Robot cells that load small lathes and grinders with round blanks need a gripper that centres each blank as it takes hold. Today a blank gripped off centre has to be put down and picked up again. What is wanted is a three-jaw pneumatic parallel gripper with an open passage along its axis, for blow-off air or vacuum, and with protection against grinding dust and coolant mist. The user screws his own fingers to the jaws and grips blanks from outside or rings from inside.

The maker builds small pneumatic cylinders. Dedicated tooling may cost €15,000 in all, and one fitter assembles the product with hand tools and simple fixtures.

| Subject | Target or limit |
|---|---|
| Volume | 1,500 a year |
| Works cost | at most €150 |
| Payload | 0.95 kg, held with 2.5 times its weight at a friction of 0.15 |
| Grip per finger, 5 bar, 30 mm above its seat | 62 N inward, no less outward |
| Travel | 4 mm per jaw |
| Duty | 60 cycles a minute |
| Air | filtered, 1.5 to 7 bar, two M5 ports |
| Room without fingers | 85 mm circle, 70 mm high |
| Mass | at most 500 g |
| Passage | at least 5 mm |
| Surroundings | 0 to 60 °C, dust, coolant mist |
| Wrist | three M5 screws and a 3 mm pin on a 44 mm circle; centring boss 20 mm across, 1.2 mm high |
| Fingers | seat 8 mm wide, two M4 screws 11 mm apart, 2 mm cross key |
| Sensing | both end positions, by the user's switches for 4 mm slots |

The designer's answer:

## What 62 N at the fingertip asks for

Three fingers at 62 N and a friction of 0.15 hold 3 × 62 × 0.15 = 27.9 N. The blank weighs 9.3 N, so the margin is 3.0.

The lever is the harder part. A force 30 mm above the seat tilts each jaw in its guide, and friction there eats grip. I plan for more than half of the ideal force to be lost. For strength I take the outward grip at 7 bar, which with good grease may reach an estimated 90 × 7/5 = 126 N at each finger.

## Piston force around an open axis

The passage takes the middle of the cylinder. A fixed 8 mm tube runs from base to top, and an annular piston slides on it with a hollow 16 mm stem. A tube that moved with the piston would need a sliding seal in the base, in the dirt. The fixed tube costs only 50 mm² of piston area.

- Opening: π/4 × (32² − 8²) = 754 mm², 377 N at 5 bar.
- Closing: π/4 × (32² − 16²) = 603 mm², 302 N at 5 bar.

| Choice | Taken | Alternative | Why it loses |
|---|---|---|---|
| Bore | 32 mm | 25 mm, same stem | 145 N pull; less 20 N seal drag, 60 N per finger before other friction |
| | | 40 mm | body grows from 54 to about 62 mm; 430 g × (62/54)² = 567 g |
| Drive | wedge with hooks | bell cranks, 10 and 7 mm arms | same ratio, but three levers and three pins more |
| Slope | 35° | 45° | 74 N per jaw before guide friction, against 105 N |
| Guides | plain T-slots | miniature ball carriages | a size 9 carriage is about 30 mm long, the body's radius 27 mm; three also strain the €150 |
| Protection | one rubber cover | wipers | the slots are open at top and rim, so no wiper closes them |

## One hook pulls and pushes

Three T-shaped hooks on the wedge lean 35° toward the axis, each in a sloping groove in a jaw. Lowering the wedge closes the jaws and raising it opens them, so no springs are needed. The ratio is tan 35° = 0.70, and the 6.2 mm stroke moves each jaw 4.34 mm. A 5.7 mm stroke would give 3.99 mm, with nothing left for play at the hooks or for the bumper. The hooks are 8.5 mm high and clear the wall below by 0.3 mm when closed; at 9 mm they would run 0.2 mm into it.

Allowing 20 N of seal drag and a friction of 0.12 (6.8°), each hook closes its jaw with (302 − 20)/3 / tan 41.8° = 105 N. Tilted guides and the cover take the rest. I estimate at least 62 N closing and 77 N opening at the finger. That holds only with EP grease; with plain oil I expect about 51 N closing.

The hooks are 2.95 mm thick in 3 mm grooves, so there is little lost motion.

## Holding the jaws upright

Each jaw has a 14 mm wide T-foot. Jaw and slot are sized for 0.035 mm of play after coating. Over a foot about 16 mm long that becomes roughly 0.1 mm at the fingertip, 50 mm above the guide.

The upright's weakest section is just above the foot, 12.8 × 7.4 mm beside the groove: 126 N × 47 mm / 203 mm³ = 29 MPa. Hardness decides the steel here, not strength.

## Cylinder, stops and air

The cylinder's wall is thinnest under the spigot's O-ring, at 1.3 mm: 0.7 MPa × 16 / 1.3 = 8.6 MPa. Air above the piston parts the two bodies with π/4 × (37² − 16²) × 0.7 = 612 N, or 204 N per M4 screw.

A nitrile ring softens the opening stop. At the closing end the piston lands metal to metal, so the user must throttle the exhaust. A straight drilling from the lower port would meet the piston's wear ring, so the air drilling slants down to the floor.

The chamber round the wedge breathes through its own filter. Without it, air leaking past the stem would inflate the cover.

## A cover that follows three jaws

The cover's face is 1 mm thick and its windows grip a neck under each finger seat. Behind each jaw a V-shaped fold, about 4.5 mm wide, shuts as the jaw closes; one just over 4 mm wide would jam before the jaw had moved its 4.34 mm. Lobes give room for the open jaws. Chloroprene stands coolant mist and flexing.

## Making 1,500 a year

Casting dies for two bodies would by themselves overrun €15,000, so both come from bar. The tooling money goes to the cover's mould, because nothing else can form its folds.

| Piece | Material | Process | What it asks of the shape |
|---|---|---|---|
| Cylinder body, guide body | aluminium 6061-T6 | turned, milled, hard anodised | round forms; the T-slots run out at the rim and are milled in one clamping |
| Jaw | 16MnCr5 | milled from flat bar, case hardened, ground, nickel plated | run-outs for the wheel |
| Wedge | 16MnCr5 | turned, hooks milled, case hardened, ground, stem hard chromed | open undercuts, relief under the head |
| Piston | aluminium 6061-T6 | turned, hard anodised | grooves that open to the rim or the bore |
| Centre tube | stainless 304 | turned from seamless tube, ground | plain shank |
| Flange | stainless 303 | turned, notched | flat plate |
| Dust cover | chloroprene | compression moulded, four-part tool | must stretch off the core |
| Bumper | nitrile | die-cut | flat ring |

Seals, O-rings, magnet ring, wear ring, breather, screws, pin and check valves are bought.

## Switches and hoses

There is no cable inside. Two C-slots, 34 mm long, take the switches. The piston's magnet stands 17.5 mm above the base when closed and 23.7 mm when open. Slim switches drop in from the side; fully round ones must go in from below before mounting. The user's hose fittings screw into the housing, which does not move against the wrist.

## Hooking it together

1. Fit pin and stem seal to the guide body, and hold the wedge 4.5 mm above its open place on a post.
2. Slide in the greased jaws and lower the wedge. Lead-ins guide the hooks home.
3. Screw the dressed piston into the stem; the hooks keep the wedge from turning.
4. Add the cylinder body with three screws, then centre tube, flange and breather.
5. Stretch the cover on last. It peels off again for greasing.

## Check against the brief

| Target | Verdict |
|---|---|
| Volume | met: 1,500 a year is about six a working day for the one fitter; one mould and one simple cutting die, otherwise machining from bar and tube |
| Cost €150, tooling €15,000 | not costed, nor are the check valves: prices for pieces, assembly and tools must be added up before release; bar-turned bodies, plain slides and bought seals serve them |
| Payload | to be tested: 3.0 times its weight if the grip holds |
| Grip 62 N inward, no less outward | to be tested: estimates of 62 and 77 N, no reserve inward; the test must include the cover's pull, which grows by an estimated 0.5 N over the last 0.34 mm of travel |
| Travel 4 mm | met: 4.34 mm between metal stops, about 0.06 mm less through play at the hooks, and up to 0.21 mm less again if low pressure does not squeeze the bumper flat, leave 4.07 mm. The 0.07 mm over allows for 0.1 mm of stroke lost to coating and machining |
| 60 cycles a minute | to be tested, with the cover's life |
| Air 1.5 to 7 bar, M5 | ports met; at 1.5 bar the pull is 90 N against about 20 N of seal drag, motion to be tested |
| Room | met: about 74 mm circle of 85 mm, 63 mm high of 70 mm |
| Mass | met: 430 g of 500 g |
| Passage | met: 6 mm for at least 5 mm |
| Surroundings | temperature met: the greases work from -30 to 110 °C, and nitrile and chloroprene also span 0 to 60 °C; sealing to be tested |
| Wrist and fingers | met: three M5 threads and a 3 mm pin hole on a 44 mm circle, a 20 mm recess 1.5 mm deep for the 1.2 mm boss; seats 8 mm wide, two M4 threads 11 mm apart, 2 mm key slot |
| Sensing | slots and magnet provided for both ends; switching points to be tested |

The grip is lost when the air is vented, because a spring would cost force in one direction. A falling blank can hurt someone, so two pilot-operated check valves with hand releases go in the box. The user fits one in each hose, close to its port, with its pilot on the other hose. They keep air locked in with the supply off, so the instructions call for both releases before any work on the gripper. Before release the valves must still be costed, and tested for opening at 1.5 bar, for any grip they take and for how long they hold a blank. Like the hoses, they are not in the model.

Two more weak spots stay open. The cover pulls back with an estimated 6 N per jaw at 4 mm of travel, and 6.5 N when fully closed; if the measured grip falls short of 62 N, the folds need thinner walls or the cylinder a wider bore. It is also strained by up to an estimated 49%, so it is a wearing part: its life test must set when to change it, and the buyer has yet to say whether that interval suits him.

design.py (build123d, millimetres) builds the pieces and their assembly, and ends with product, the parts list, where each made piece names the folder of its shop programs. Its other words: bodies: what moves as one, the first standing still; joins: how the copies of a body hold; joints: a tree, each at 0 in the pose drawn; flexible: thin and springy; stops: copies that meet at the end of a range; couples: gears, screws, belts and cables; order: each copy with the way it comes from, and how far; show: about six seconds of the product at work; stands: false if it is held, hung or bolted down; mounted: what a wall, door or bench holds; bends: pressed aside as the other moves; part_of: the larger machine; yearly: how many are made in a year; spec: the ratings, loads, sizes and flows of such a product; aside: pushed off its place meanwhile; drives: what moves each axis; tools: tool points with their payload.

FILE: design.py
"""Three-jaw pneumatic parallel gripper, 32 mm bore, with through hole and dust cover."""
import math

from build123d import *


# Sizes are before coating: hard anodising closes a bore or slot by 0.025, nickel widens a jaw by 0.01, and hard chrome the stem by 0.03.
JAW_ANGLES = (270, 30, 150)
SCREW_ANGLES = (330, 90, 210)  # between the jaws
EDGE = 0.3  # general chamfer
SEAM_EDGE = 0.2
DRILL_POINT, JIG_DRILL_POINT = 140, 118
TAP_DRILL = {2.5: 2.05, 4: 3.3, 5: 4.2}
PITCH = {2.5: 0.45, 4: 0.7, 5: 0.8}
LEAD_IN, LEAD_RISE = 1, 0.4  # length and rise of the bevels that seals pass over

# Cylinder body: origin in the middle of the base
BODY_D = 54
CYLINDER_H = 19
BORE_D, FLOOR_H = 32, 6.9
SPIGOT_D, SPIGOT_H, SPIGOT_PLAY = 37, 7.8, 0.11
BODY_RING_D, BODY_RING_CORD = 34.5, 1.5
BODY_GROOVE_D, BODY_GROOVE_W, BODY_GROOVE_Z = 34.6, 2.1, 21.5
TUBE_SEAT_D, TUBE_SEAT_Z = 8.1, 2.5  # the centre tube stands on this shoulder
TUBE_RING_CORD = 1.5
SEAT_GROOVE_D, SEAT_GROOVE_W, SEAT_GROOVE_Z = 10.4, 2, 3.9  # for the O-ring round the tube
RECESS_D, RECESS_DEPTH = 20.05, 1.5  # centres the wrist adapter, 20 H9 once anodised
BOLT_CIRCLE = 44
MOUNT_THREAD, MOUNT_TAPPED, MOUNT_DRILLED = 5, 10, 12.5  # 3 x M5 on PCD 44
SCREW_THREAD, SCREW_L, SCREW_CLEAR = 4, 20, 4.5
SCREW_SINK_D, SCREW_SINK_DEPTH = 7.5, 7
PIN_D, PIN_L, PIN_DRILL = 3, 8, 2.8
PIN_ANGLE, PIN_TIGHT = 0, 0.02  # the pin's own hole is left bare, and the pin lies captive between two blind holes
PIN_SLIP_D = 3.04  # H9 once anodised
PIN_REAMED, PIN_DRILLED = 5, 6.5
MOUNT_PIN_ANGLE = 180
SWITCH_ANGLES = (60, 120)
SWITCH_D, SWITCH_R = 4.2, 24.6  # 4 mm C-slot for cylinder switches
SWITCH_MOUTH_D, SWITCH_MOUTH_R = 8, 29.7  # the flute opens it 3.1 wide: drop-in switches, 2.9 wide, go into a mounted gripper
SWITCH_EXIT_R, SWITCH_EXIT_H = 28.2, 5  # a deeper flute lets the lead out above the wrist adapter

# Ports, M5 x 0.8: each stands at the same height on its own body
PORT_THREAD, PORT_Z = 5, 10
OPEN_PORT_ANGLE, CLOSE_PORT_ANGLE = 290, 250
SPOT_D, SPOT_DEPTH, PORT_EDGE = 10, 1, 0.1
PORT_TAPPED, PORT_DRILLED = 5, 6.3
AIR_D = 2  # all air drillings
OPEN_AIR_Z, OPEN_AIR_DIP, OPEN_AIR_L = 10.4, 18, 13  # slants from the port's mouth into the floor's corner, under the wear ring
CLOSE_AIR_R, RISER_R = 13.5, 14.5  # drillings into the dividing wall, and down to the rod side
BYPASS_W, BYPASS_L, BYPASS_DEPTH = 4, 6.5, 0.4  # lets air past the seated bumper to the whole crown
BYPASS_R, BYPASS_ANGLE = 12, 0
VENT_ANGLE = JAW_ANGLES[2]  # the cam chamber breathes through a filter in a third port, at the back
VENT_AIR_R, VENT_RISER_R = 15, 16  # drillings into the dividing wall, and up to a hook's way
BREATHER_AF, BREATHER_H, BREATHER_L = 8, 3.5, 4  # hexagon and thread
BREATHER_BORE_D, FILTER_D, FILTER_T = 2.5, 6, 1.5

# Guide body: origin in the middle of the seam
GUIDE_H = 35
SOCKET_DEPTH, WALL_TOP = 8, 17  # the two faces of the dividing wall
STEM_D, STEM_PLAY = 16, 0.09  # 0.035 after coating
STEM_CLEAR_D = 16.3  # the land above the seal guides; the lip below it stands clear
STEM_GROOVE_D, STEM_GROOVE_W, STEM_GROOVE_Z = 20, 3.2, 9.5  # JIS B 2406 groove P16
CHAMBER_D, HOOK_WAY_R = 18, 19.5  # cam chamber and the reach of its three arms
SLOT_FLOOR = 21
SLOT_W, FOOT_SLOT_W, FOOT_SLOT_H = 8.04, 14.5, 6.04  # the jaws have 0.035 of play after coating
BEAD_D, BEAD_W, BEAD_Z = 52.4, 2, 17  # groove for the cover
SCREW_TAPPED, SCREW_DRILLED = 9.5, 12
SWITCH_RUN_ON = 15  # length of the C-slots past the seam
FLANGE_THREAD, FLANGE_SCREW_L, FLANGE_CIRCLE = 2.5, 8, 24
FLANGE_TAPPED, FLANGE_DRILLED = 6.5, 8

# Jaw: origin on its sole, under the inner end of the pad; x points outward
JAW_W, JAW_L, JAW_H = 8, 20, 23  # the width is h9 once plated, and locates the finger
JAW_OPEN_R, JAW_TRAVEL = 12, 4.35
JAW_PLAY = 0.03  # ground off the width and the foot's height
PAD_EDGE = 0.5
FINGER_THREAD, FINGER_PITCH = 4, 11
FINGER_TAPPED, FINGER_DRILLED = 8, 10
KEY_W, KEY_DEPTH = 2.02, 2  # cross slot for the finger's key, 2 H9 once plated
NECK_D, NECK_W, NECK_Z = 7, 2, 18  # groove for the cover's window, its ends round about the finger holes
FOLD_ROOM, FOLD_ROOM_H, FOLD_ROOM_CORNER = 1.5, 4, 2  # under the neck the inner end is set back, for the cover's shut fold
FOOT_W, FOOT_H, FOOT_NOSE, FOOT_END = 14, 6, 2.5, 16
OVERHANG_Z = 6.5  # the outer end clears the cover's collar
JAW_CORNER = 0.6
WAIST_W = 7.4  # between the run-outs for the grinding wheel

# Wedge hooks and their T-grooves: thicknesses are square to the slope
WEDGE_ANGLE = 35
HOOK_ANGLES = (0, 120, 240)
HOOK_R = 8  # radius of the pulling face at the top of the wedge
HOOK_W, HOOK_T, HOOK_PLAY = 7.5, 3, 0.025  # play on each face
WEB_W, UNDERCUT_T = 3.5, 2.5
GROOVE_W, THROAT_W, LIP_T = 8.5, 4, 2.2
FLARE_ANGLE, FLARE_AT = 20, 7  # lead-in of the throat, and how far down the slope it ends
HOOK_LEAD_R, HOOK_LEAD_W, HOOK_LEAD_ANGLE = 13.45, 2, 30  # lead-in under each hook

# Wedge: origin on the end of its stem
STEM_L, HEAD_H, HEAD_D, HUB_BLEND = 15.5, 8.5, 31, 10
STEM_THREAD, STEM_PITCH, STEM_TAPPED, STEM_DRILLED = 12, 1, 11.5, 13.1
GLAND_D = 13  # takes the piston's pilot and the stem O-ring
RUNOUT_D, RUNOUT_W = 15.4, 1.5  # for the grinding wheel
SLEEVE_BORE_D = 8.3  # wedge and piston slide clear of the centre tube

# Piston: origin on the top of its boss
PISTON_PLAY, PISTON_T = 0.3, 12.2
BOSS_D, BOSS_H = 20, 1.2
HEEL_D, HEEL_H = 14, 0.5
PILOT_H, PILOT_PLAY, NOSE_L = 1.5, 0.06, 10.5  # the hollow nose that screws into the stem
RELIEF_D, RELIEF_W = 10.6, 2  # thread relief, which seats the stem O-ring
SEAL_GROOVE_D, SEAL_GROOVE_W, SEAL_GROOVE_Z = 24, 3.5, -8.8
MAGNET_GROOVE_D, MAGNET_GROOVE_W, MAGNET_GROOVE_Z = 24, 2.1, -4.3  # high, so that both switches end above the base
WEAR_GROOVE_D, WEAR_GROOVE_W, WEAR_GROOVE_Z = 28.95, 2.6, -12.4  # low, far from the stem's guide; 1.5 from the bore once anodised
WEAR_RING_BORE, WEAR_RING_W, WEAR_RING_PLAY, WEAR_RING_GAP = 29, 2.5, 0.07, 1.5
TUBE_GROOVE_D, TUBE_GROOVE_W, TUBE_GROOVE_Z = 11, 2.5, -12.4  # JIS B 2406 groove P8
SPANNER_D, SPANNER_DEPTH, SPANNER_CIRCLE, SPANNER_ANGLES = 2.5, 3, 18, (0, 180)
MAGNET_D, MAGNET_T = 31.4, 2
BUMPER_D, BUMPER_T, BUMPER_GRIP = 26, 1.5, 0.6
STEM_RING_D, STEM_RING_CORD = 10.5, 1.5
PISTON_SEAL_W, STEM_SEAL_W, TUBE_SEAL_W = 3.2, 2.6, 2
PISTON_SEAL_BEAD = 2.2
LIP_PRESS = 0.25  # free lips stand this far into rod, bore and groove

# Flange: origin in the middle of its underside
FLANGE_D, FLANGE_T, FLANGE_PLAY = 32, 2.5, 0.08
NOTCH_W, NOTCH_R, NOTCH_CORNER = 9, 7, 2.2
FLANGE_CLEAR, FLANGE_SINK_D = 2.9, 5.6
FLANGE_BORE_D = 9.55  # centres the top of the tube
FLANGE_RECESS_D, FLANGE_RECESS_DEPTH = 12, 1.2  # keeps the tube down by its shoulder

# Centre tube: origin level with the flange's underside. It is the whole passage, from the base to the cover
TUBE_D, TUBE_PLAY, PASSAGE_D = 8, 0.02, 6
SHOULDER_D, SHOULDER_H = 11.4, 1
SPOUT_D = 9.5  # also the hole in the cover
SPOUT_H = 3
SPOUT_GROOVE_D, SPOUT_GROOVE_W = 8.3, 1.5

# Dust cover: origin in the middle of the collar's lower edge
COVER_Z, COVER_H = 35.5, 23.5
TOP_PLAN, PARTING_PLAN = (32.5, 37), (33.2, 34.6)  # radius between the lobes, and over them
LOBE_ANGLE, FLANK_ANGLE = 14, 44  # from a jaw to the end of its lobe's face, and of its flank
COVER_EDGE = 1.2
PARTING_Z, PARTING_STEP = 5.5, 0.2
SKIRT_Z, SKIRT_EDGE = 3.5, 1.6
COLLAR_R, COLLAR_EDGE = 32.7, 1.2
COVER_WALL, COVER_SKIN, COLLAR_T = 1.5, 1, 2.5
RIM_H = 1  # raised rim round each jaw, blended into the face
RIM_ROWS = ((0, 3, 0.65), (0.15, 2.1, 0.55), (0.5, 1.3, 0.45), (RIM_H, 0.5, 0.3))  # height, width beside and before the jaw, width behind it
EYE_TOP_D, EYE_FOOT_D = 10.3, 11.2  # raised rim round the centre hole
EYE_SLEEVE_D = 12
BEAD_GRIP, LIP_GRIP = 1.2, 0.5  # the collar's bead, and the windows and centre lip, are moulded this much under their seats
WINDOW_STRETCH = 1  # a window's outer end is shorter by this again, to stay in the neck as the jaw draws the lobe in
FOLD_DEPTH, FOLD_TIP_DEPTH = 3, 1.2
FOLD_EDGE, FOLD_ELBOW = 0.5, 4  # blends round the folds' mouths, and at the V's corners
FOLD_WALL = 0.9
V_FOLD = ((6.2, 6.2), (18.9, 17.7), (19.4, 17.1), (10.75, 6))  # half of its mouth: along and across the jaw
V_FOLD_FLOOR = ((6.2, 6), (18.9, 17.6), (19.4, 17.1), (10.65, 7))  # behind the jaw it is wider than the travel
FOLD_TIP = ((17.9, 17.4), (19.7, 19))  # square end of the short fold
FOLD_END, FOLD_END_D = (27, 9), 3  # its round end

SLOPE = math.tan(math.radians(WEDGE_ANGLE))
PISTON_L = BOSS_H + PISTON_T + HEEL_H
STROKE = CYLINDER_H + SOCKET_DEPTH - FLOOR_H - PISTON_L  # 6.2, for 4.34 at each jaw: play at the hooks and the bumper may take 0.27 of it
PISTON_Z = CYLINDER_H + SOCKET_DEPTH
WEDGE_Z = PISTON_Z
GLAND_DEPTH = PILOT_H + RELIEF_W
WEDGE_H = STEM_L + HEAD_H
JAW_Z = CYLINDER_H + SLOT_FLOOR
FLANGE_Z = CYLINDER_H + GUIDE_H - FLANGE_T
TUBE_L = FLANGE_Z - TUBE_SEAT_Z
EYE_Z = FLANGE_Z + FLANGE_T - COVER_Z
SPOT_R = BODY_D / 2 - SPOT_DEPTH
WEDGE_RAMP = (HOOK_R, 0, WEDGE_H)  # a point of the pulling face, on the wedge
JAW_RAMP = (HOOK_R - JAW_OPEN_R, 0, WEDGE_Z + WEDGE_H - JAW_Z)  # the same point, on the jaw
FINGER_HOLES = ((JAW_L - FINGER_PITCH) / 2, (JAW_L + FINGER_PITCH) / 2)
ON_FLOOR = (Align.CENTER, Align.CENTER, Align.MIN)


def polar(radius, angle, z=0):
    return (radius * math.cos(math.radians(angle)), radius * math.sin(math.radians(angle)), z)


def point_length(d, point=DRILL_POINT):
    return d / 2 / math.tan(math.radians(point / 2))


def from_below(radius, angles, z=0):
    """Mouths of holes that are drilled upward."""
    return [Location(polar(radius, angle, z), (180, 0, 0)) for angle in angles]


def ramp_plane(point):
    """Square to a hook's slope: x across the jaw, y outward from the pulling face, z up the slope."""
    return Plane(origin=point, x_dir=(0, -1, 0), z_dir=(-SLOPE, 0, 1))


def turned(*outline):
    """A solid of revolution from (radius, z) corners."""
    with BuildPart() as solid:
        with BuildSketch(Plane.XZ):
            with BuildLine():
                Polyline(*outline, close=True)
            make_face()
        revolve(axis=Axis.Z)
    return solid.part


def ring(inner_d, outer_d, z, width):
    return turned((inner_d / 2, z), (outer_d / 2, z), (outer_d / 2, z + width), (inner_d / 2, z + width))


def drilled(d, depth, edge=0, point=DRILL_POINT):
    """A drilled hole below z = 0, with its point."""
    mouth = [(d / 2 + edge, 0), (d / 2, -edge)] if edge else [(d / 2, 0)]
    return turned((0, 0), *mouth, (d / 2, -depth), (0, -depth - point_length(d, point)))


def finished(d, depth, drill_d, drill_depth, edge=SEAM_EDGE):
    """A tapped or reamed hole below z = 0, with its countersink and the drilling beyond it."""
    return turned((0, 0), (d / 2 + edge, 0), (d / 2, -edge), (d / 2, -depth), (drill_d / 2, -depth),
                  (drill_d / 2, -drill_depth), (0, -drill_depth - point_length(drill_d)))


def port(angle, end_r=None):
    """Spot face and M5 thread, and the air drilling where it runs straight on to a radius."""
    with BuildPart() as way:
        with Locations(Plane(origin=polar(SPOT_R, angle, PORT_Z), z_dir=polar(1, angle))):
            Cylinder(SPOT_D / 2, 2 * SPOT_DEPTH, align=ON_FLOOR)
            add(finished(PORT_THREAD, PORT_TAPPED, TAP_DRILL[PORT_THREAD], PORT_DRILLED, edge=PORT_EDGE))
            if end_r:
                add(drilled(AIR_D, SPOT_R - end_r))
    return way.part


def open_air_mouth():
    """Where the slanted air drilling passes the lower port's spot face; z points out along it."""
    return Plane(origin=polar(SPOT_R, OPEN_PORT_ANGLE, OPEN_AIR_Z), z_dir=polar(1, OPEN_PORT_ANGLE, math.tan(math.radians(OPEN_AIR_DIP))))


def switch_slots(length):
    """Two C-slots, open to the outside, from z = 0 upward."""
    with BuildPart() as slots:
        with BuildSketch():
            with Locations(*[polar(SWITCH_R, angle) for angle in SWITCH_ANGLES]):
                Circle(SWITCH_D / 2)
            with Locations(*[polar(SWITCH_MOUTH_R, angle) for angle in SWITCH_ANGLES]):
                Circle(SWITCH_MOUTH_D / 2)
        extrude(amount=length)
        with Locations(*from_below(SWITCH_R, SWITCH_ANGLES)):
            add(drilled(SWITCH_D, length))
    return slots.part


def make_cylinder_body():
    r, spigot, bore, seat, recess = BODY_D / 2, (SPIGOT_D - SPIGOT_PLAY) / 2, BORE_D / 2, TUBE_SEAT_D / 2, RECESS_D / 2
    top = CYLINDER_H + SPIGOT_H
    with BuildPart() as body:
        add(turned((recess + EDGE, 0), (r - EDGE, 0), (r, EDGE), (r, CYLINDER_H - SEAM_EDGE), (r - SEAM_EDGE, CYLINDER_H),
                   (spigot, CYLINDER_H), (spigot, top - LEAD_IN), (spigot - LEAD_RISE, top),
                   (bore + LEAD_RISE, top), (bore, top - LEAD_IN), (bore, FLOOR_H),
                   (seat + EDGE, FLOOR_H), (seat, FLOOR_H - EDGE), (seat, TUBE_SEAT_Z), (PASSAGE_D / 2, TUBE_SEAT_Z),
                   (PASSAGE_D / 2, RECESS_DEPTH), (recess, RECESS_DEPTH), (recess, EDGE)))
        add(ring(BODY_GROOVE_D, SPIGOT_D, BODY_GROOVE_Z, BODY_GROOVE_W), mode=Mode.SUBTRACT)
        add(ring(0, SEAT_GROOVE_D, SEAT_GROOVE_Z, SEAT_GROOVE_W), mode=Mode.SUBTRACT)
        # body screws, sunk into the base
        with Locations(*from_below(BOLT_CIRCLE / 2, SCREW_ANGLES)):
            CounterBoreHole(SCREW_CLEAR / 2, SCREW_SINK_D / 2, SCREW_SINK_DEPTH)
        # mounting face
        with Locations(*from_below(BOLT_CIRCLE / 2, JAW_ANGLES)):
            add(finished(MOUNT_THREAD, MOUNT_TAPPED, TAP_DRILL[MOUNT_THREAD], MOUNT_DRILLED), mode=Mode.SUBTRACT)
        # pin holes toward the wrist adapter and toward the guide body
        with Locations(*from_below(BOLT_CIRCLE / 2, [MOUNT_PIN_ANGLE]), Location(polar(BOLT_CIRCLE / 2, PIN_ANGLE, CYLINDER_H))):
            add(finished(PIN_SLIP_D, PIN_REAMED, PIN_DRILL, PIN_DRILLED), mode=Mode.SUBTRACT)
        add(switch_slots(CYLINDER_H), mode=Mode.SUBTRACT)
        with Locations(*[polar(SWITCH_EXIT_R, angle) for angle in SWITCH_ANGLES]):
            Cylinder(SWITCH_MOUTH_D / 2, SWITCH_EXIT_H, align=ON_FLOOR, mode=Mode.SUBTRACT)
        add(port(OPEN_PORT_ANGLE), mode=Mode.SUBTRACT)
        with Locations(open_air_mouth()):
            add(drilled(AIR_D, OPEN_AIR_L, point=JIG_DRILL_POINT), mode=Mode.SUBTRACT)
    return body.part


def make_guide_body():
    r, socket, stem, chamber, seat = BODY_D / 2, SPIGOT_D / 2, STEM_D / 2, CHAMBER_D / 2, FLANGE_D / 2
    seat_z, lip = GUIDE_H - FLANGE_T, STEM_CLEAR_D / 2
    with BuildPart() as body:
        add(turned((socket + LEAD_RISE, 0), (r - SEAM_EDGE, 0), (r, SEAM_EDGE), (r, GUIDE_H - LEAD_IN), (r - LEAD_IN, GUIDE_H),
                   (seat + EDGE, GUIDE_H), (seat, GUIDE_H - EDGE), (seat, seat_z), (chamber, seat_z), (chamber, WALL_TOP),
                   (stem + EDGE, WALL_TOP), (stem, WALL_TOP - EDGE), (stem, STEM_GROOVE_Z), (lip, STEM_GROOVE_Z),
                   (lip, SOCKET_DEPTH + SEAM_EDGE), (lip + SEAM_EDGE, SOCKET_DEPTH), (socket, SOCKET_DEPTH), (socket, LEAD_IN)))
        add(ring(0, STEM_GROOVE_D, STEM_GROOVE_Z, STEM_GROOVE_W), mode=Mode.SUBTRACT)
        add(ring(BEAD_D, BODY_D + 1, BEAD_Z, BEAD_W), mode=Mode.SUBTRACT)
        # three T-slots, their lips bevelled underneath
        for angle in JAW_ANGLES:
            with BuildSketch(Plane(origin=(0, 0, SLOT_FLOOR), x_dir=polar(1, angle + 90), z_dir=polar(1, angle))):
                Rectangle(SLOT_W, GUIDE_H - SLOT_FLOOR, align=(Align.CENTER, Align.MIN))
                Rectangle(FOOT_SLOT_W, FOOT_SLOT_H, align=(Align.CENTER, Align.MIN))
                chamfer(vertices().sort_by_distance((0, FOOT_SLOT_H, 0))[:2], EDGE)
            extrude(amount=r + 1, mode=Mode.SUBTRACT)
        # ways for the hooks below the slots
        with BuildSketch(Plane.XY.offset(WALL_TOP)):
            with PolarLocations(HOOK_WAY_R / 2, 3, JAW_ANGLES[0]):
                SlotOverall(HOOK_WAY_R, SLOT_W)
        extrude(amount=SLOT_FLOOR - WALL_TOP, mode=Mode.SUBTRACT)
        with Locations(*[polar(FLANGE_CIRCLE / 2, angle, seat_z) for angle in SCREW_ANGLES]):
            add(finished(FLANGE_THREAD, FLANGE_TAPPED, TAP_DRILL[FLANGE_THREAD], FLANGE_DRILLED), mode=Mode.SUBTRACT)
        with Locations(*from_below(BOLT_CIRCLE / 2, SCREW_ANGLES)):
            add(finished(SCREW_THREAD, SCREW_TAPPED, TAP_DRILL[SCREW_THREAD], SCREW_DRILLED), mode=Mode.SUBTRACT)
        with Locations(*from_below(BOLT_CIRCLE / 2, [PIN_ANGLE])):
            add(finished(PIN_D - PIN_TIGHT, PIN_REAMED, PIN_DRILL, PIN_DRILLED), mode=Mode.SUBTRACT)
        add(switch_slots(SWITCH_RUN_ON), mode=Mode.SUBTRACT)
        add(port(CLOSE_PORT_ANGLE, CLOSE_AIR_R), mode=Mode.SUBTRACT)
        with Locations(*from_below(RISER_R, [CLOSE_PORT_ANGLE], SOCKET_DEPTH)):
            add(drilled(AIR_D, PORT_Z - SOCKET_DEPTH), mode=Mode.SUBTRACT)
        add(port(VENT_ANGLE, VENT_AIR_R), mode=Mode.SUBTRACT)
        with Locations(polar(VENT_RISER_R, VENT_ANGLE, WALL_TOP)):
            add(drilled(AIR_D, WALL_TOP - PORT_Z), mode=Mode.SUBTRACT)
        with BuildSketch(Plane.XY.offset(SOCKET_DEPTH)):
            with Locations(polar(BYPASS_R, BYPASS_ANGLE)):
                SlotOverall(BYPASS_L, BYPASS_W, rotation=BYPASS_ANGLE)
        extrude(amount=BYPASS_DEPTH, mode=Mode.SUBTRACT)
    return body.part


def make_jaw():
    width, foot_h = JAW_W - JAW_PLAY, FOOT_H - JAW_PLAY
    with BuildPart() as jaw:
        # upright with the finger pad
        with BuildSketch(Plane.XY.offset(foot_h)):
            Rectangle(JAW_L, width, align=(Align.MIN, Align.CENTER))
            fillet(vertices(), JAW_CORNER)
        extrude(amount=JAW_H - foot_h)
        chamfer(faces().sort_by(Axis.Z)[-1].edges(), PAD_EDGE)
        with BuildSketch(Plane.XZ):
            with Locations((JAW_L / 2, JAW_H)):
                Rectangle(KEY_W, 2 * KEY_DEPTH)
                RegularPolygon(KEY_W / 2 + PAD_EDGE, 4)
        extrude(amount=JAW_W, both=True, mode=Mode.SUBTRACT)
        with BuildSketch(Plane.XY.offset(NECK_Z)):
            with Locations((JAW_L / 2, 0)):
                Rectangle(JAW_L + 1, JAW_W + 1)
                SlotCenterToCenter(FINGER_PITCH, NECK_D, mode=Mode.SUBTRACT)
        extrude(amount=NECK_W, mode=Mode.SUBTRACT)
        with BuildSketch(Plane.XY.offset(NECK_Z)):
            Rectangle(FOLD_ROOM + FOLD_ROOM_CORNER, JAW_W, align=(Align.MIN, Align.CENTER))
            with Locations((FOLD_ROOM, 0)):
                RectangleRounded(JAW_L, width, FOLD_ROOM_CORNER, align=(Align.MIN, Align.CENTER), mode=Mode.SUBTRACT)
        extrude(amount=-FOLD_ROOM_H, mode=Mode.SUBTRACT)
        with Locations(*[(x, 0, JAW_H) for x in FINGER_HOLES]):
            add(finished(FINGER_THREAD, FINGER_TAPPED, TAP_DRILL[FINGER_THREAD], FINGER_DRILLED, edge=EDGE), mode=Mode.SUBTRACT)
        with BuildSketch(Plane.XY.offset(foot_h)):
            Rectangle(JAW_L, JAW_W, align=(Align.MIN, Align.CENTER))
            Rectangle(JAW_L, WAIST_W, align=(Align.MIN, Align.CENTER), mode=Mode.SUBTRACT)
        extrude(amount=NECK_W, mode=Mode.SUBTRACT)
        with Locations((FOOT_END, 0, 0)):
            Box(JAW_L, JAW_W, OVERHANG_Z, align=(Align.MIN, Align.CENTER, Align.MIN), mode=Mode.SUBTRACT)
        # T-foot, its corners rounded to lead into the slot
        with BuildSketch():
            with Locations((-FOOT_NOSE, 0)):
                RectangleRounded(FOOT_NOSE + FOOT_END, FOOT_W, JAW_CORNER, align=(Align.MIN, Align.CENTER))
        extrude(amount=foot_h)
        # sloping T-groove, and the face of its lips
        with BuildSketch(ramp_plane(JAW_RAMP)):
            Rectangle(GROOVE_W, HOOK_T, align=(Align.CENTER, Align.MIN))
            Rectangle(THROAT_W, LIP_T, align=(Align.CENTER, Align.MAX))
            with Locations((0, -LIP_T)):
                Rectangle(FOOT_W + 1, FOOT_H, align=(Align.CENTER, Align.MAX))
        extrude(amount=-JAW_H, mode=Mode.SUBTRACT)
        # the throat flares toward its upper mouth, where the hook's web enters
        ramp, flare = ramp_plane(JAW_RAMP), FLARE_AT * math.tan(math.radians(FLARE_ANGLE))
        with BuildSketch(Plane(origin=JAW_RAMP, x_dir=ramp.z_dir, z_dir=-ramp.y_dir)):
            Polygon(*both_sides([(0, THROAT_W / 2 + flare), (-FLARE_AT, THROAT_W / 2)]), align=None)
        extrude(amount=LIP_T, mode=Mode.SUBTRACT)
    return jaw.part


def make_wedge():
    stem, thread, head, way = (STEM_D - STEM_PLAY) / 2, STEM_THREAD / 2, HEAD_D / 2, SLEEVE_BORE_D / 2
    gland = GLAND_D / 2
    with BuildPart() as wedge:
        # stem and head, bored through and tapped for the piston
        add(turned((gland + EDGE, 0), (stem - LEAD_RISE, 0), (stem, LEAD_IN), (stem, STEM_L), (head, STEM_L), (head, WEDGE_H),
                   (way + SEAM_EDGE, WEDGE_H), (way, WEDGE_H - SEAM_EDGE), (way, STEM_TAPPED), (thread, STEM_TAPPED),
                   (thread, GLAND_DEPTH), (gland, GLAND_DEPTH), (gland, 2 * EDGE)))
        add(ring(RUNOUT_D, STEM_D, STEM_L - RUNOUT_W, RUNOUT_W), mode=Mode.SUBTRACT)
        with Locations(Rot(180, 0, 0)):
            add(drilled(STEM_THREAD - STEM_PITCH, STEM_DRILLED), mode=Mode.SUBTRACT)
        # three arms are left of the head
        with BuildSketch(mode=Mode.PRIVATE) as arms:
            with PolarLocations(0, 3):
                Rectangle(HEAD_D, HOOK_W, align=(Align.MIN, Align.CENTER))
            fillet(vertices().sort_by_distance((0, 0, 0))[:3], HUB_BLEND)
        with BuildSketch(Plane.XY.offset(STEM_L - EDGE)):
            Circle(head + 1)
            add(arms.sketch, mode=Mode.SUBTRACT)
        extrude(amount=HEAD_H + EDGE, mode=Mode.SUBTRACT)
        # each arm becomes a T-hook: a ramp outside, an undercut on either side of the web
        for angle in HOOK_ANGLES:
            with BuildSketch(Rot(0, 0, angle) * ramp_plane(WEDGE_RAMP).location):
                with Locations((0, HOOK_T - HOOK_PLAY)):
                    Rectangle(FOOT_W, HEAD_H, align=(Align.CENTER, Align.MIN))
                with Locations((0, HOOK_PLAY)):
                    Rectangle(FOOT_W, UNDERCUT_T + HOOK_PLAY, align=(Align.CENTER, Align.MAX))
                    Rectangle(WEB_W, UNDERCUT_T + HOOK_PLAY, align=(Align.CENTER, Align.MAX), mode=Mode.SUBTRACT)
            extrude(amount=2 * HEAD_H, both=True, mode=Mode.SUBTRACT)
            # a shallow vee across its underside leads the jaw's lips in behind the pulling face
            with BuildSketch(Plane.XZ.rotated((0, 0, angle))):
                with Locations((HOOK_LEAD_R, STEM_L)):
                    Triangle(a=HOOK_LEAD_W, B=HOOK_LEAD_ANGLE, C=HOOK_LEAD_ANGLE, align=(Align.CENTER, Align.MIN))
            extrude(amount=HOOK_W, both=True, mode=Mode.SUBTRACT)
    return wedge.part


def make_piston():
    r, way, pilot = (BORE_D - PISTON_PLAY) / 2, SLEEVE_BORE_D / 2, (GLAND_D - PILOT_PLAY) / 2
    crown, under, thread, relief = -BOSS_H, -BOSS_H - PISTON_T, STEM_THREAD / 2, RELIEF_D / 2
    with BuildPart() as piston:
        add(turned((way, EDGE - PISTON_L), (way + EDGE, -PISTON_L), (HEEL_D / 2, -PISTON_L), (HEEL_D / 2, under),
                   (r - EDGE, under), (r, under + EDGE), (r, crown - EDGE), (r - EDGE, crown),
                   (BOSS_D / 2, crown), (BOSS_D / 2, 0), (pilot, 0), (pilot, PILOT_H), (relief, PILOT_H), (relief, GLAND_DEPTH),
                   (thread, GLAND_DEPTH), (thread, NOSE_L - thread + relief), (relief, NOSE_L), (way + EDGE, NOSE_L), (way, NOSE_L - EDGE)))
        add(ring(MAGNET_GROOVE_D, BORE_D, MAGNET_GROOVE_Z, MAGNET_GROOVE_W), mode=Mode.SUBTRACT)
        add(ring(SEAL_GROOVE_D, BORE_D, SEAL_GROOVE_Z, SEAL_GROOVE_W), mode=Mode.SUBTRACT)
        add(ring(WEAR_GROOVE_D, BORE_D, WEAR_GROOVE_Z, WEAR_GROOVE_W), mode=Mode.SUBTRACT)
        add(ring(0, TUBE_GROOVE_D, TUBE_GROOVE_Z, TUBE_GROOVE_W), mode=Mode.SUBTRACT)
        # for the pin spanner that tightens it in the stem
        with Locations(*from_below(SPANNER_CIRCLE / 2, SPANNER_ANGLES, under)):
            add(drilled(SPANNER_D, SPANNER_DEPTH), mode=Mode.SUBTRACT)
    return piston.part


def make_centre_tube():
    tube, shoulder, spout, way = (TUBE_D - TUBE_PLAY) / 2, SHOULDER_D / 2, SPOUT_D / 2, PASSAGE_D / 2
    top = FLANGE_T + SPOUT_H
    with BuildPart() as piece:
        add(turned((way, SEAM_EDGE - TUBE_L), (way + SEAM_EDGE, -TUBE_L), (tube - LEAD_RISE, -TUBE_L), (tube, LEAD_IN - TUBE_L),
                   (tube, 0), (shoulder, 0), (shoulder, SHOULDER_H), (spout, SHOULDER_H), (spout, top - PAD_EDGE), (spout - PAD_EDGE, top),
                   (way + EDGE, top), (way, top - EDGE)))
        add(ring(SPOUT_GROOVE_D, SPOUT_D + 1, FLANGE_T, SPOUT_GROOVE_W), mode=Mode.SUBTRACT)
    return piece.part


def make_flange():
    r, bore, recess = (FLANGE_D - FLANGE_PLAY) / 2, FLANGE_BORE_D / 2, FLANGE_RECESS_D / 2
    with BuildPart() as flange:
        add(turned((recess + EDGE, 0), (r - EDGE, 0), (r, EDGE), (r, FLANGE_T), (bore, FLANGE_T), (bore, FLANGE_RECESS_DEPTH),
                   (recess, FLANGE_RECESS_DEPTH), (recess, EDGE)))
        # the jaws run in through three notches
        with BuildSketch():
            with PolarLocations(NOTCH_R, 3, JAW_ANGLES[0]):
                RectangleRounded(r, NOTCH_W, NOTCH_CORNER, align=(Align.MIN, Align.CENTER))
        extrude(amount=FLANGE_T, mode=Mode.SUBTRACT)
        with Locations(*[polar(FLANGE_CIRCLE / 2, angle, FLANGE_T) for angle in SCREW_ANGLES]):
            CounterSinkHole(FLANGE_CLEAR / 2, FLANGE_SINK_D / 2, counter_sink_angle=90)
    return flange.part


def cover_plan(radii, inset=0):
    """A circle with a lobe at each jaw. From the lobe's rounded corners, straight flanks run back into the circle."""
    r, lobe = (radius - inset for radius in radii)
    turn = FLANK_ANGLE - LOBE_ANGLE
    reach = (lobe - r) / (1 - math.cos(math.radians(turn)))  # from the axis to a corner's centre
    with BuildSketch() as plan:
        with BuildLine():
            for angle in JAW_ANGLES:
                rising = CenterArc(polar(reach, angle - LOBE_ANGLE), lobe - reach, angle - FLANK_ANGLE, turn)
                falling = CenterArc(polar(reach, angle + LOBE_ANGLE), lobe - reach, angle + LOBE_ANGLE, turn)
                Line(polar(r, angle - FLANK_ANGLE), rising @ 0)
                CenterArc((0, 0), lobe, angle - LOBE_ANGLE, 2 * LOBE_ANGLE)
                Line(falling @ 1, polar(r, angle + FLANK_ANGLE))
                CenterArc((0, 0), r, angle + FLANK_ANGLE, 120 - 2 * FLANK_ANGLE)
        make_face()
    return plan.sketch


def cover_drum(inset, top):
    """From the parting line up: nearly round below, drawn out into its lobes above."""
    with BuildPart() as drum:
        for z, radii in ((PARTING_Z, PARTING_PLAN), (top, TOP_PLAN)):
            with BuildSketch(Plane.XY.offset(z)):
                add(cover_plan(radii, inset))
        loft(ruled=True)
    return drum.part


def both_sides(half):
    return [*half, *[(x, -y) for x, y in reversed(half)]]


def short_folds():
    """The two round-ended folds beside a jaw that points along x."""
    end = Vector(FOLD_END)
    inner, outer = (Vector(corner) for corner in FOLD_TIP)
    along = (end - (inner + outer) / 2).normalized() * FOLD_END_D / 2
    across = along.rotate(Axis.Z, 90)
    with BuildSketch() as folds:
        with BuildLine():
            Polyline(end - across, inner, outer, end + across)
            ThreePointArc(end + across, end + along, end - across)
        make_face()
        mirror(about=Plane.XZ)
    return folds.sketch


def fold_hollows():
    """The air in the folds round one jaw. The V behind the jaw gets narrower and shallower toward its tips."""
    back, tip = V_FOLD_FLOOR[0][0], V_FOLD_FLOOR[2][0]
    rise = (FOLD_DEPTH - FOLD_TIP_DEPTH) / (tip - back)
    mouth = [(x, y, COVER_H) for x, y in both_sides(V_FOLD)]
    floor = [(x, y, COVER_H - FOLD_DEPTH + rise * (x - back)) for x, y in both_sides(V_FOLD_FLOOR)]
    outlines = [Face(Wire.make_polygon(corners)) for corners in (floor, mouth)]
    with BuildPart() as hollows:
        loft([outline.fillet_2d(FOLD_ELBOW, outline.vertices().sort_by(Axis.X)[:4]) for outline in outlines], ruled=True)
        with BuildSketch(Plane.XY.offset(COVER_H)):
            add(short_folds())
        extrude(amount=-FOLD_DEPTH)
    return hollows.part


def fold_walls():
    """The same folds as they hang down inside the cover."""
    back, tip = V_FOLD_FLOOR[0][0], V_FOLD_FLOOR[2][0]
    rise = (FOLD_DEPTH - FOLD_TIP_DEPTH) / (tip - back)
    low = COVER_H - FOLD_DEPTH - FOLD_WALL
    with BuildPart() as walls:
        with BuildSketch(Plane.XY.offset(low)):
            with BuildLine():
                Polyline(*both_sides(V_FOLD), close=True)
            make_face()
            offset(amount=FOLD_WALL)
        extrude(amount=FOLD_DEPTH)
        split(bisect_by=Plane(origin=(back, 0, low), z_dir=(-rise, 0, 1)))
        with BuildSketch(Plane.XY.offset(low)):
            add(short_folds())
            offset(amount=FOLD_WALL)
        extrude(amount=FOLD_DEPTH)
    return walls.part


def jaw_rim():
    with BuildPart() as rim:
        for height, margin, behind in RIM_ROWS:
            with BuildSketch(Plane(origin=((margin - behind) / 2, 0, COVER_H + height))):
                RectangleRounded(JAW_L + margin + behind, JAW_W + 2 * margin, margin + PAD_EDGE)
        loft(ruled=True)
    return rim.part


def cover_skin():
    """The outside of the cover, as one solid."""
    with BuildPart() as skin:
        add(cover_drum(0, COVER_H))
        fillet(faces().sort_by(Axis.Z)[-1].edges(), COVER_EDGE)
        with PolarLocations(0, 3, JAW_ANGLES[0]):
            add(fold_hollows(), mode=Mode.SUBTRACT)
        fillet(faces().sort_by(Axis.Z)[-1].inner_wires().edges(), FOLD_EDGE)
        with BuildSketch(Plane.XY.offset(SKIRT_Z)):
            add(cover_plan(PARTING_PLAN, PARTING_STEP))
        extrude(amount=PARTING_Z - SKIRT_Z)
        fillet(faces().sort_by(Axis.Z)[0].edges(), SKIRT_EDGE)
        Cylinder(COLLAR_R, PARTING_Z, align=ON_FLOOR)
        fillet(faces().sort_by(Axis.Z)[0].edges(), COLLAR_EDGE)
        with PolarLocations(JAW_OPEN_R + JAW_L / 2, 3, JAW_ANGLES[0]):
            add(jaw_rim())
        with Locations((0, 0, COVER_H)):
            Cone(EYE_FOOT_D / 2, EYE_TOP_D / 2, RIM_H, align=ON_FLOOR)
    return skin.part


def cover_room():
    """The inside of the cover, open at the collar."""
    bead, bead_z = (BEAD_D - BEAD_GRIP) / 2, CYLINDER_H + BEAD_Z - COVER_Z
    with BuildPart() as room:
        add(cover_drum(COVER_WALL, COVER_H - COVER_SKIN))
        fillet(faces().sort_by(Axis.Z)[0].edges() + faces().sort_by(Axis.Z)[-1].edges(), 0.4)
        add(turned((0, 0), (BODY_D / 2, 0), (BODY_D / 2, bead_z), (bead, bead_z + LEAD_IN), (bead, COLLAR_T),
                   (COLLAR_R - COVER_WALL, COLLAR_T), (COLLAR_R - COVER_WALL, PARTING_Z), (0, PARTING_Z)))
        with PolarLocations(0, 3, JAW_ANGLES[0]):
            add(fold_walls(), mode=Mode.SUBTRACT)
        with Locations((0, 0, EYE_Z)):
            Cylinder(EYE_SLEEVE_D / 2, COVER_H, align=ON_FLOOR, mode=Mode.SUBTRACT)
    return room.part


def cover_openings():
    """Three windows that sit in the jaws' necks, and the centre hole with its lip."""
    top, lip = COVER_H + RIM_H, (SPOUT_GROOVE_D - LIP_GRIP) / 2
    with BuildPart() as openings:
        with BuildSketch(Plane.XY.offset(COVER_H - COVER_SKIN)):
            with PolarLocations(JAW_OPEN_R + (JAW_L - WINDOW_STRETCH) / 2, 3, JAW_ANGLES[0]):
                SlotCenterToCenter(FINGER_PITCH - WINDOW_STRETCH, NECK_D - LIP_GRIP)
        extrude(amount=COVER_SKIN + RIM_H)
        add(turned((0, EYE_Z), (lip, EYE_Z), (lip, EYE_Z + SPOUT_GROOVE_W),
                   (SPOUT_D / 2, EYE_Z + SPOUT_GROOVE_W), (SPOUT_D / 2, top), (0, top)))
    return openings.part


def make_dust_cover():
    with BuildPart() as cover:
        add(cover_skin())
        add(cover_room(), mode=Mode.SUBTRACT)
        add(cover_openings(), mode=Mode.SUBTRACT)
    return cover.part


def make_bumper():
    with BuildPart() as bumper:
        with BuildSketch():
            Circle(BUMPER_D / 2)
            Circle((BOSS_D - BUMPER_GRIP) / 2, mode=Mode.SUBTRACT)
        extrude(amount=BUMPER_T)
    return bumper.part


def make_magnet():
    with BuildPart() as magnet:
        Cylinder(MAGNET_D / 2, MAGNET_T, align=ON_FLOOR)
        Hole(MAGNET_GROOVE_D / 2)
    return magnet.part


def make_wear_ring():
    """Split, to spring into its groove."""
    with BuildPart() as wear_ring:
        Cylinder((BORE_D - WEAR_RING_PLAY) / 2, WEAR_RING_W, align=ON_FLOOR)
        Hole(WEAR_RING_BORE / 2)
        Box(BORE_D, WEAR_RING_GAP, WEAR_RING_W, align=(Align.MIN, Align.CENTER, Align.MIN), mode=Mode.SUBTRACT)
    return wear_ring.part


def make_breather():
    """Flat M5 breather: a hexagon body, with a disc of porous bronze across its bore, drawn solid"""
    with BuildPart() as breather:
        with BuildSketch():
            RegularPolygon(BREATHER_AF / 2, 6, major_radius=False)
        extrude(amount=BREATHER_H)
        Cylinder(PORT_THREAD / 2, BREATHER_L, align=(Align.CENTER, Align.CENTER, Align.MAX))
        chamfer(faces().sort_by(Axis.Z)[0].edges(), EDGE)
        with Locations((0, 0, BREATHER_H)):
            Hole(FILTER_D / 2, EDGE)
        with Locations((0, 0, -BREATHER_L)):
            Cylinder(BREATHER_BORE_D / 2, BREATHER_L + BREATHER_H - EDGE - FILTER_T, align=ON_FLOOR, mode=Mode.SUBTRACT)
    return breather.part


def make_piston_seal():
    """Two-way seal: a bead at the bore, a bead in the groove, and shoulders between them that keep it upright."""
    inner, outer = SEAL_GROOVE_D / 2 - LIP_PRESS, BORE_D / 2 + LIP_PRESS
    with BuildPart() as seal:
        with BuildSketch(Plane.XZ):
            with Locations(((inner + outer) / 2, 0)):
                SlotOverall(outer - inner, PISTON_SEAL_BEAD)
                RectangleRounded(PISTON_SEAL_BEAD, PISTON_SEAL_W, EDGE)
        revolve(axis=Axis.Z)
    return seal.part


def make_rod_seal(rod_d, groove_d, height):
    """U-cup with its heel on z = 0 and its lips toward +z."""
    inner, outer = rod_d / 2, groove_d / 2
    middle, wall = (inner + outer) / 2, outer - inner
    return turned((inner + 0.1, 0), (outer, 0), (outer + LIP_PRESS, 0.8 * height), (outer - 0.1, height), (middle + wall / 6, height),
                  (middle, height / 2), (middle - wall / 6, height), (inner + 0.1, height), (inner - LIP_PRESS, 0.8 * height))


def make_o_ring(bore, cord):
    with BuildPart() as o_ring:
        Torus((bore + cord) / 2, cord / 2)
    return o_ring.part


def make_body_screw():
    """ISO 4762 M4."""
    with BuildPart() as screw:
        Cylinder(3.5, 4, align=ON_FLOOR)
        Cylinder(SCREW_THREAD / 2, SCREW_L, align=(Align.CENTER, Align.CENTER, Align.MAX))
        chamfer(faces().sort_by(Axis.Z)[0].edges() + faces().sort_by(Axis.Z)[-1].edges(), 0.4)
        with BuildSketch(Plane.XY.offset(4)):
            RegularPolygon(1.5, 6, major_radius=False)
        extrude(amount=-2.2, mode=Mode.SUBTRACT)
    return screw.part


def make_flange_screw():
    """ISO 10642 M2.5."""
    r, head = FLANGE_THREAD / 2, FLANGE_SINK_D / 2
    with BuildPart() as screw:
        add(turned((0, 0), (head, 0), (r, r - head), (r, 0.25 - FLANGE_SCREW_L), (r - 0.25, -FLANGE_SCREW_L), (0, -FLANGE_SCREW_L)))
        with BuildSketch():
            RegularPolygon(0.75, 6, major_radius=False)
        extrude(amount=-1.1, mode=Mode.SUBTRACT)
    return screw.part


def make_locating_pin():
    with BuildPart() as pin:
        Cylinder(PIN_D / 2, PIN_L, align=ON_FLOOR)
        chamfer(edges().filter_by(GeomType.CIRCLE), EDGE)
    return pin.part

if __name__ == "__main__":
    jaw, body_screw, flange_screw = make_jaw(), make_body_screw(), make_flange_screw()
    assembly = Compound(children=[
        Location((0, 0, 0)) * make_cylinder_body(),  # Cylinder body-1
        Location((0, 0, CYLINDER_H)) * make_guide_body(),  # Guide body-1
        *[Location(polar(JAW_OPEN_R, angle, JAW_Z), (0, 0, angle)) * jaw for angle in JAW_ANGLES],  # Jaw
        Location((0, 0, COVER_Z)) * make_dust_cover(),  # Dust cover-1
        Location((0, 0, WEDGE_Z), (0, 0, JAW_ANGLES[0])) * make_wedge(),  # Wedge-1
        Location((0, 0, PISTON_Z)) * make_piston(),  # Piston-1
        Location((0, 0, FLANGE_Z)) * make_centre_tube(),  # Centre tube-1
        Location((0, 0, FLANGE_Z)) * make_flange(),  # Flange-1
        Location((0, 0, PISTON_Z - BOSS_H)) * make_bumper(),  # Bumper-1
        Location((0, 0, PISTON_Z + MAGNET_GROOVE_Z)) * make_magnet(),  # Magnet-1
        Location((0, 0, PISTON_Z + WEAR_GROOVE_Z)) * make_wear_ring(),  # Wear ring-1
        Location((0, 0, PISTON_Z + SEAL_GROOVE_Z + SEAL_GROOVE_W / 2)) * make_piston_seal(),  # Piston seal-1
        Location((0, 0, CYLINDER_H + STEM_GROOVE_Z + STEM_GROOVE_W), (180, 0, 0)) * make_rod_seal(STEM_D, STEM_GROOVE_D, STEM_SEAL_W),  # Stem seal-1
        Location((0, 0, PISTON_Z + TUBE_GROOVE_Z + TUBE_GROOVE_W), (180, 0, 0)) * make_rod_seal(TUBE_D, TUBE_GROOVE_D, TUBE_SEAL_W),  # Tube seal-1
        Location((0, 0, SEAT_GROOVE_Z + SEAT_GROOVE_W / 2)) * make_o_ring(TUBE_D, TUBE_RING_CORD),  # Tube O-ring-1
        Location((0, 0, BODY_GROOVE_Z + BODY_GROOVE_W / 2)) * make_o_ring(BODY_RING_D, BODY_RING_CORD),  # Body O-ring-1
        Location((0, 0, PISTON_Z + PILOT_H + RELIEF_W / 2)) * make_o_ring(STEM_RING_D, STEM_RING_CORD),  # Stem O-ring-1
        *[place * body_screw for place in from_below(BOLT_CIRCLE / 2, SCREW_ANGLES, SCREW_SINK_DEPTH)],  # Body screw
        *[Location(polar(FLANGE_CIRCLE / 2, angle, FLANGE_Z + FLANGE_T)) * flange_screw for angle in SCREW_ANGLES],  # Flange screw
        Location(polar(BOLT_CIRCLE / 2, PIN_ANGLE, CYLINDER_H + PIN_REAMED - PIN_L)) * make_locating_pin(),  # Locating pin-1
        Location(Plane(origin=polar(SPOT_R, VENT_ANGLE, CYLINDER_H + PORT_Z), z_dir=polar(1, VENT_ANGLE))) * make_breather(),  # Breather-1
    ])

# Supply: filtered air, 1.5 to 7 bar, from a 5/2 valve outside, through a pilot-operated check valve in each hose. The lower port opens the jaws, the upper port closes them.
# There are no electrics inside: the user's 24 V switches drop into the C-slots and read the piston's magnet, 17.5 and 23.7 above the base.
# At 5 bar the piston pushes with 377 N and pulls with 302 N. Hooks and guides are greased, for a friction of 0.10 to 0.12;
# that leaves at least 77 N opening and 62 N closing on each finger, 30 mm above its pad.
# Fingers with a friction of 0.15 on the work then hold three times the payload's weight.
# One jaw blocked at 7 bar puts 330 N across the wedge: 10 MPa on the stem's land, and 2.5 MPa on the wear ring.
SLIDE_GREASE = "lithium EP grease with MoS2, NLGI 2, -30 to 120 C, on hooks, T-grooves and T-slots"
SEAL_GREASE = "lithium cylinder grease for NBR, NLGI 2, -30 to 110 C, on seals, wear ring, bores, stem and tube"
HOOKING_LIFT = 4.5  # at assembly the hooks clear the jaws' feet by 1
RATED_BAR, MOST_BAR = 5, 7
CLOSING_AREA = math.pi / 4 * (BORE_D ** 2 - STEM_D ** 2)
RATED_PULL, MOST_PULL = (round(CLOSING_AREA * bar / 10) for bar in (RATED_BAR, MOST_BAR))
GRIP_FORCE, FINGER_REACH, PAYLOAD = 62, 30, 0.95
STROKE_SECONDS = 0.02
UP, DOWN = [0, 0, 1], [0, 0, -1]
JAWS = [(f"Jaw-{n}", f"jaw {n}", angle) for n, angle in enumerate(JAW_ANGLES, 1)]
PAD_R, PAD_Z = JAW_OPEN_R + JAW_L / 2, JAW_Z + JAW_H

product = {
    "name": "Three-jaw pneumatic parallel gripper, 32 mm bore, through hole, dust cover",
    "yearly": 1500,
    "pieces": {
        "Cylinder body": {"folder": "cylinder_body", "material": "aluminium 6061-T6", "finish": "#a8a39b anodised aluminium"},
        "Guide body": {"folder": "guide_body", "material": "aluminium 6061-T6", "finish": "#a8a39b anodised aluminium"},
        "Jaw": {"folder": "jaw", "material": "case-hardening steel 16MnCr5", "finish": "nickel"},
        "Dust cover": {"folder": "dust_cover", "material": "rubber CR", "finish": "black rubber"},
        "Wedge": {"folder": "wedge", "material": "case-hardening steel 16MnCr5", "finish": "hard chrome",
                  "threads": [{"male": False, "d": STEM_THREAD, "pitch": STEM_PITCH, "from": [0, 0, GLAND_DEPTH], "to": [0, 0, STEM_TAPPED]}]},
        "Piston": {"folder": "piston", "material": "aluminium 6061-T6", "finish": "#a8a39b anodised aluminium",
                   "threads": [{"male": True, "d": STEM_THREAD, "pitch": STEM_PITCH, "from": [0, 0, GLAND_DEPTH], "to": [0, 0, NOSE_L]}]},
        "Centre tube": {"folder": "centre_tube", "material": "stainless steel 304", "finish": "stainless steel"},
        "Flange": {"folder": "flange", "material": "stainless steel 303", "finish": "stainless steel"},
        "Bumper": {"folder": "bumper", "material": "rubber NBR", "finish": "black rubber"},
        "Magnet": {"bought": "flexible cylinder magnet ring 31.4 x 24 x 2, neodymium bonded in NBR, magnetised along its axis",
                   "material": "rubber NBR", "finish": "dark brown rubber", "grams": 3.3},
        "Piston seal": {"bought": "pneumatic piston seal 32 x 24 x 3.2, double-acting, NBR, 10 bar", "material": "rubber NBR", "finish": "black rubber", "grams": 1.2},
        "Stem seal": {"bought": "pneumatic rod seal 16 x 20 x 2.6, NBR u-cup, 10 bar", "material": "rubber NBR", "finish": "black rubber", "grams": 0.4},
        "Tube seal": {"bought": "pneumatic rod seal 8 x 11 x 2, NBR u-cup, 10 bar", "material": "rubber NBR", "finish": "black rubber", "grams": 0.1},
        "Wear ring": {"bought": "piston guide ring 32 x 29 x 2.5, split, acetal", "material": "acetal (POM)", "finish": "white plastic",
                      "grams": 0.5, "flexible": True},
        "Breather": {"bought": "flat breather M5, brass with a 40 micron sintered bronze filter", "material": "brass", "finish": "nickel", "grams": 1.8,
                     "threads": [{"male": True, "d": PORT_THREAD, "pitch": PITCH[PORT_THREAD], "from": [0, 0, 0], "to": [0, 0, -BREATHER_L]}]},
        "Tube O-ring": {"bought": "ORING 8x1.5", "material": "rubber NBR"},
        "Body O-ring": {"bought": "ORING 34.5x1.5", "material": "rubber NBR"},
        "Stem O-ring": {"bought": "ORING 10.5x1.5", "material": "rubber NBR"},
        "Body screw": {"bought": "ISO4762 M4x20"},
        "Flange screw": {"bought": "ISO10642 M2.5x8"},
        "Locating pin": {"bought": "hardened dowel pin 3 m6 x 8, steel, ISO 8734", "material": "hardened steel, 60 HRC", "finish": "ground steel", "grams": 0.44},
    },
    "bodies": {
        "housing": ["Cylinder body-1", "Guide body-1"],
        "piston": ["Piston-1", "Wedge-1", "Magnet-1", "Wear ring-1", "Piston seal-1", "Tube seal-1", "Bumper-1", "Stem O-ring-1"],
        **{body: [copy] for copy, body, _ in JAWS},
    },
    # the bumper is stretched over its boss, and the cover's bead and lip are stretched into their grooves
    "joins": [["Locating pin-1", "Guide body-1", "press"], ["Bumper-1", "Piston-1", "press"],
              ["Dust cover-1", "Guide body-1", "snap"], ["Dust cover-1", "Centre tube-1", "snap"]],
    "joints": [
        {"name": "piston", "type": "slide", "on": "housing", "moves": "piston", "at": [0, 0, PISTON_Z], "axis": UP, "range": [-STROKE, 0]},
        *[{"name": body, "type": "slide", "on": "housing", "moves": body, "at": polar(PAD_R, angle, JAW_Z + FOOT_H / 2),
           "axis": polar(1, angle), "range": [-JAW_TRAVEL, 0]} for _, body, angle in JAWS],
    ],
    "stops": [{"joint": "piston", "at": 0, "between": ["Piston-1", "Guide body-1"]},
              {"joint": "piston", "at": -STROKE, "between": ["Piston-1", "Cylinder body-1"]}],
    "couples": [{"follows": body, "drive": "piston", "ratio": SLOPE, "between": [copy, "Wedge-1"]} for copy, body, _ in JAWS],
    "bends": [["Dust cover-1", copy] for copy, _, _ in JAWS],
    "drives": [{"joint": "piston", "by": ["Cylinder body-1", "Piston-1"], "rated": RATED_PULL, "peak": MOST_PULL,
                "speed": round(STROKE / STROKE_SECONDS), "brake": False}],
    "tools": [{"on": "Jaw-1", "at": polar(PAD_R, JAW_ANGLES[0], PAD_Z), "payload_kg": PAYLOAD}],
    "order": [
        {"put": ["Guide body-1"]},
        {"put": ["Locating pin-1"], "from": DOWN, "travel": 15},
        {"put": ["Stem seal-1"], "from": DOWN, "travel": 25, "grease": SEAL_GREASE},
        # hooks, T-grooves, feet and T-slots are greased. The stem stands on a fixture's post, HOOKING_LIFT above its open place
        {"put": ["Wedge-1"], "from": UP, "travel": 50, "grease": SLIDE_GREASE},
        # each jaw's lips pass under the raised hook, and its ramp stops on the hook's back, which lines the groove up.
        # With all three there the post is lowered, and the wedge draws them home
        *[{"put": [copy], "from": polar(1, angle), "travel": 25, "grease": SLIDE_GREASE,
           "aside": {"Wedge-1": [0, 0, HOOKING_LIFT], **{waiting: polar(HOOKING_LIFT * SLOPE, way) for waiting, _, way in JAWS[:n]}}}
          for n, (copy, _, angle) in enumerate(JAWS)],
        {"group": "piston", "steps": [
            {"put": ["Piston-1"]},
            {"put": ["Tube seal-1"], "from": DOWN, "travel": 15, "grease": SEAL_GREASE},
            {"put": ["Piston seal-1"], "from": UP, "travel": 25, "grease": SEAL_GREASE},
            {"put": ["Magnet-1"], "from": UP, "travel": 20},
            {"put": ["Wear ring-1"], "from": DOWN, "travel": 15, "grease": SEAL_GREASE},
            {"put": ["Stem O-ring-1"], "from": UP, "travel": 20, "grease": SEAL_GREASE},
            {"put": ["Bumper-1"], "from": UP, "travel": 20}]},
        # screwed into the stem with thread locker, to 3 N m, while the hooks keep the wedge from turning
        {"put": ["@piston"], "from": DOWN, "travel": 30},
        {"group": "cylinder", "steps": [
            {"put": ["Cylinder body-1"]},
            {"put": ["Tube O-ring-1"], "from": UP, "travel": 30, "grease": SEAL_GREASE},
            {"put": ["Body O-ring-1"], "from": UP, "travel": 15, "grease": SEAL_GREASE}]},
        {"put": ["@cylinder"], "from": DOWN, "travel": 35, "grease": SEAL_GREASE},
        # body screws, flange screws and breather go in with removable thread locker
        {"put": ["Body screw-1", "Body screw-2", "Body screw-3"], "from": DOWN, "travel": 35},
        {"put": ["Centre tube-1"], "from": UP, "travel": 65, "grease": SEAL_GREASE},
        {"put": ["Flange-1"], "from": UP, "travel": 20},
        {"put": ["Flange screw-1", "Flange screw-2", "Flange screw-3"], "from": UP, "travel": 25},
        {"put": ["Breather-1"], "from": polar(1, VENT_ANGLE), "travel": 15},
        {"put": ["Dust cover-1"], "from": UP, "travel": 40},
    ],
    "show": [{"move": {"piston": -STROKE}, "seconds": 1.2}, {"move": {"piston": 0}, "seconds": 1.2},
             {"move": {"piston": -STROKE / 2}, "seconds": 0.8}, {"move": {"piston": 0}, "seconds": 0.8},
             {"move": {"piston": -STROKE}, "seconds": 1}, {"move": {"piston": 0}, "seconds": 1}],
    "stands": False,
    "mounted": ["Cylinder body-1"],
    "part_of": "robot arm",
    "spec": {
        "grams": 430,
        "size": [None, None, 63],
        "mates": [["Cylinder body-1", "M5"], ["Guide body-1", "M5"], ["Cylinder body-1", "PCD 44"], *[[copy, "M4"] for copy, _, _ in JAWS]],
        "work": [{"drive": "piston", "by": "fluid", "out": "jaw 1", "travel": JAW_TRAVEL, "newtons": 3 * GRIP_FORCE, "rated": RATED_PULL}],
        "loads": [{"in": "Cylinder body-1", "bar": MOST_BAR},
                  *[{"on": copy, "newtons": GRIP_FORCE * MOST_BAR / RATED_BAR, "way": polar(1, angle), "at": polar(PAD_R, angle, PAD_Z + FINGER_REACH)}
                    for copy, _, angle in JAWS]],
        "flows": [{"of": "air", "bar": MOST_BAR, "in": polar(SPOT_R - 1, OPEN_PORT_ANGLE, PORT_Z),
                   "out": polar(RISER_R, OPEN_PORT_ANGLE + 180, FLOOR_H + HEEL_H / 2), "open": {"piston": 0}, "bore": AIR_D},
                  {"of": "air", "bar": MOST_BAR, "in": polar(SPOT_R - 1, CLOSE_PORT_ANGLE, CYLINDER_H + PORT_Z),
                   "out": polar(RISER_R, CLOSE_PORT_ANGLE + 180, PISTON_Z - BOSS_H / 2), "open": {"piston": -STROKE}, "bore": AIR_D},
                  {"of": "air", "bar": MOST_BAR, "in": [0, 0, TUBE_SEAT_Z], "out": [0, 0, FLANGE_Z + FLANGE_T], "bore": PASSAGE_D}],
    },
}
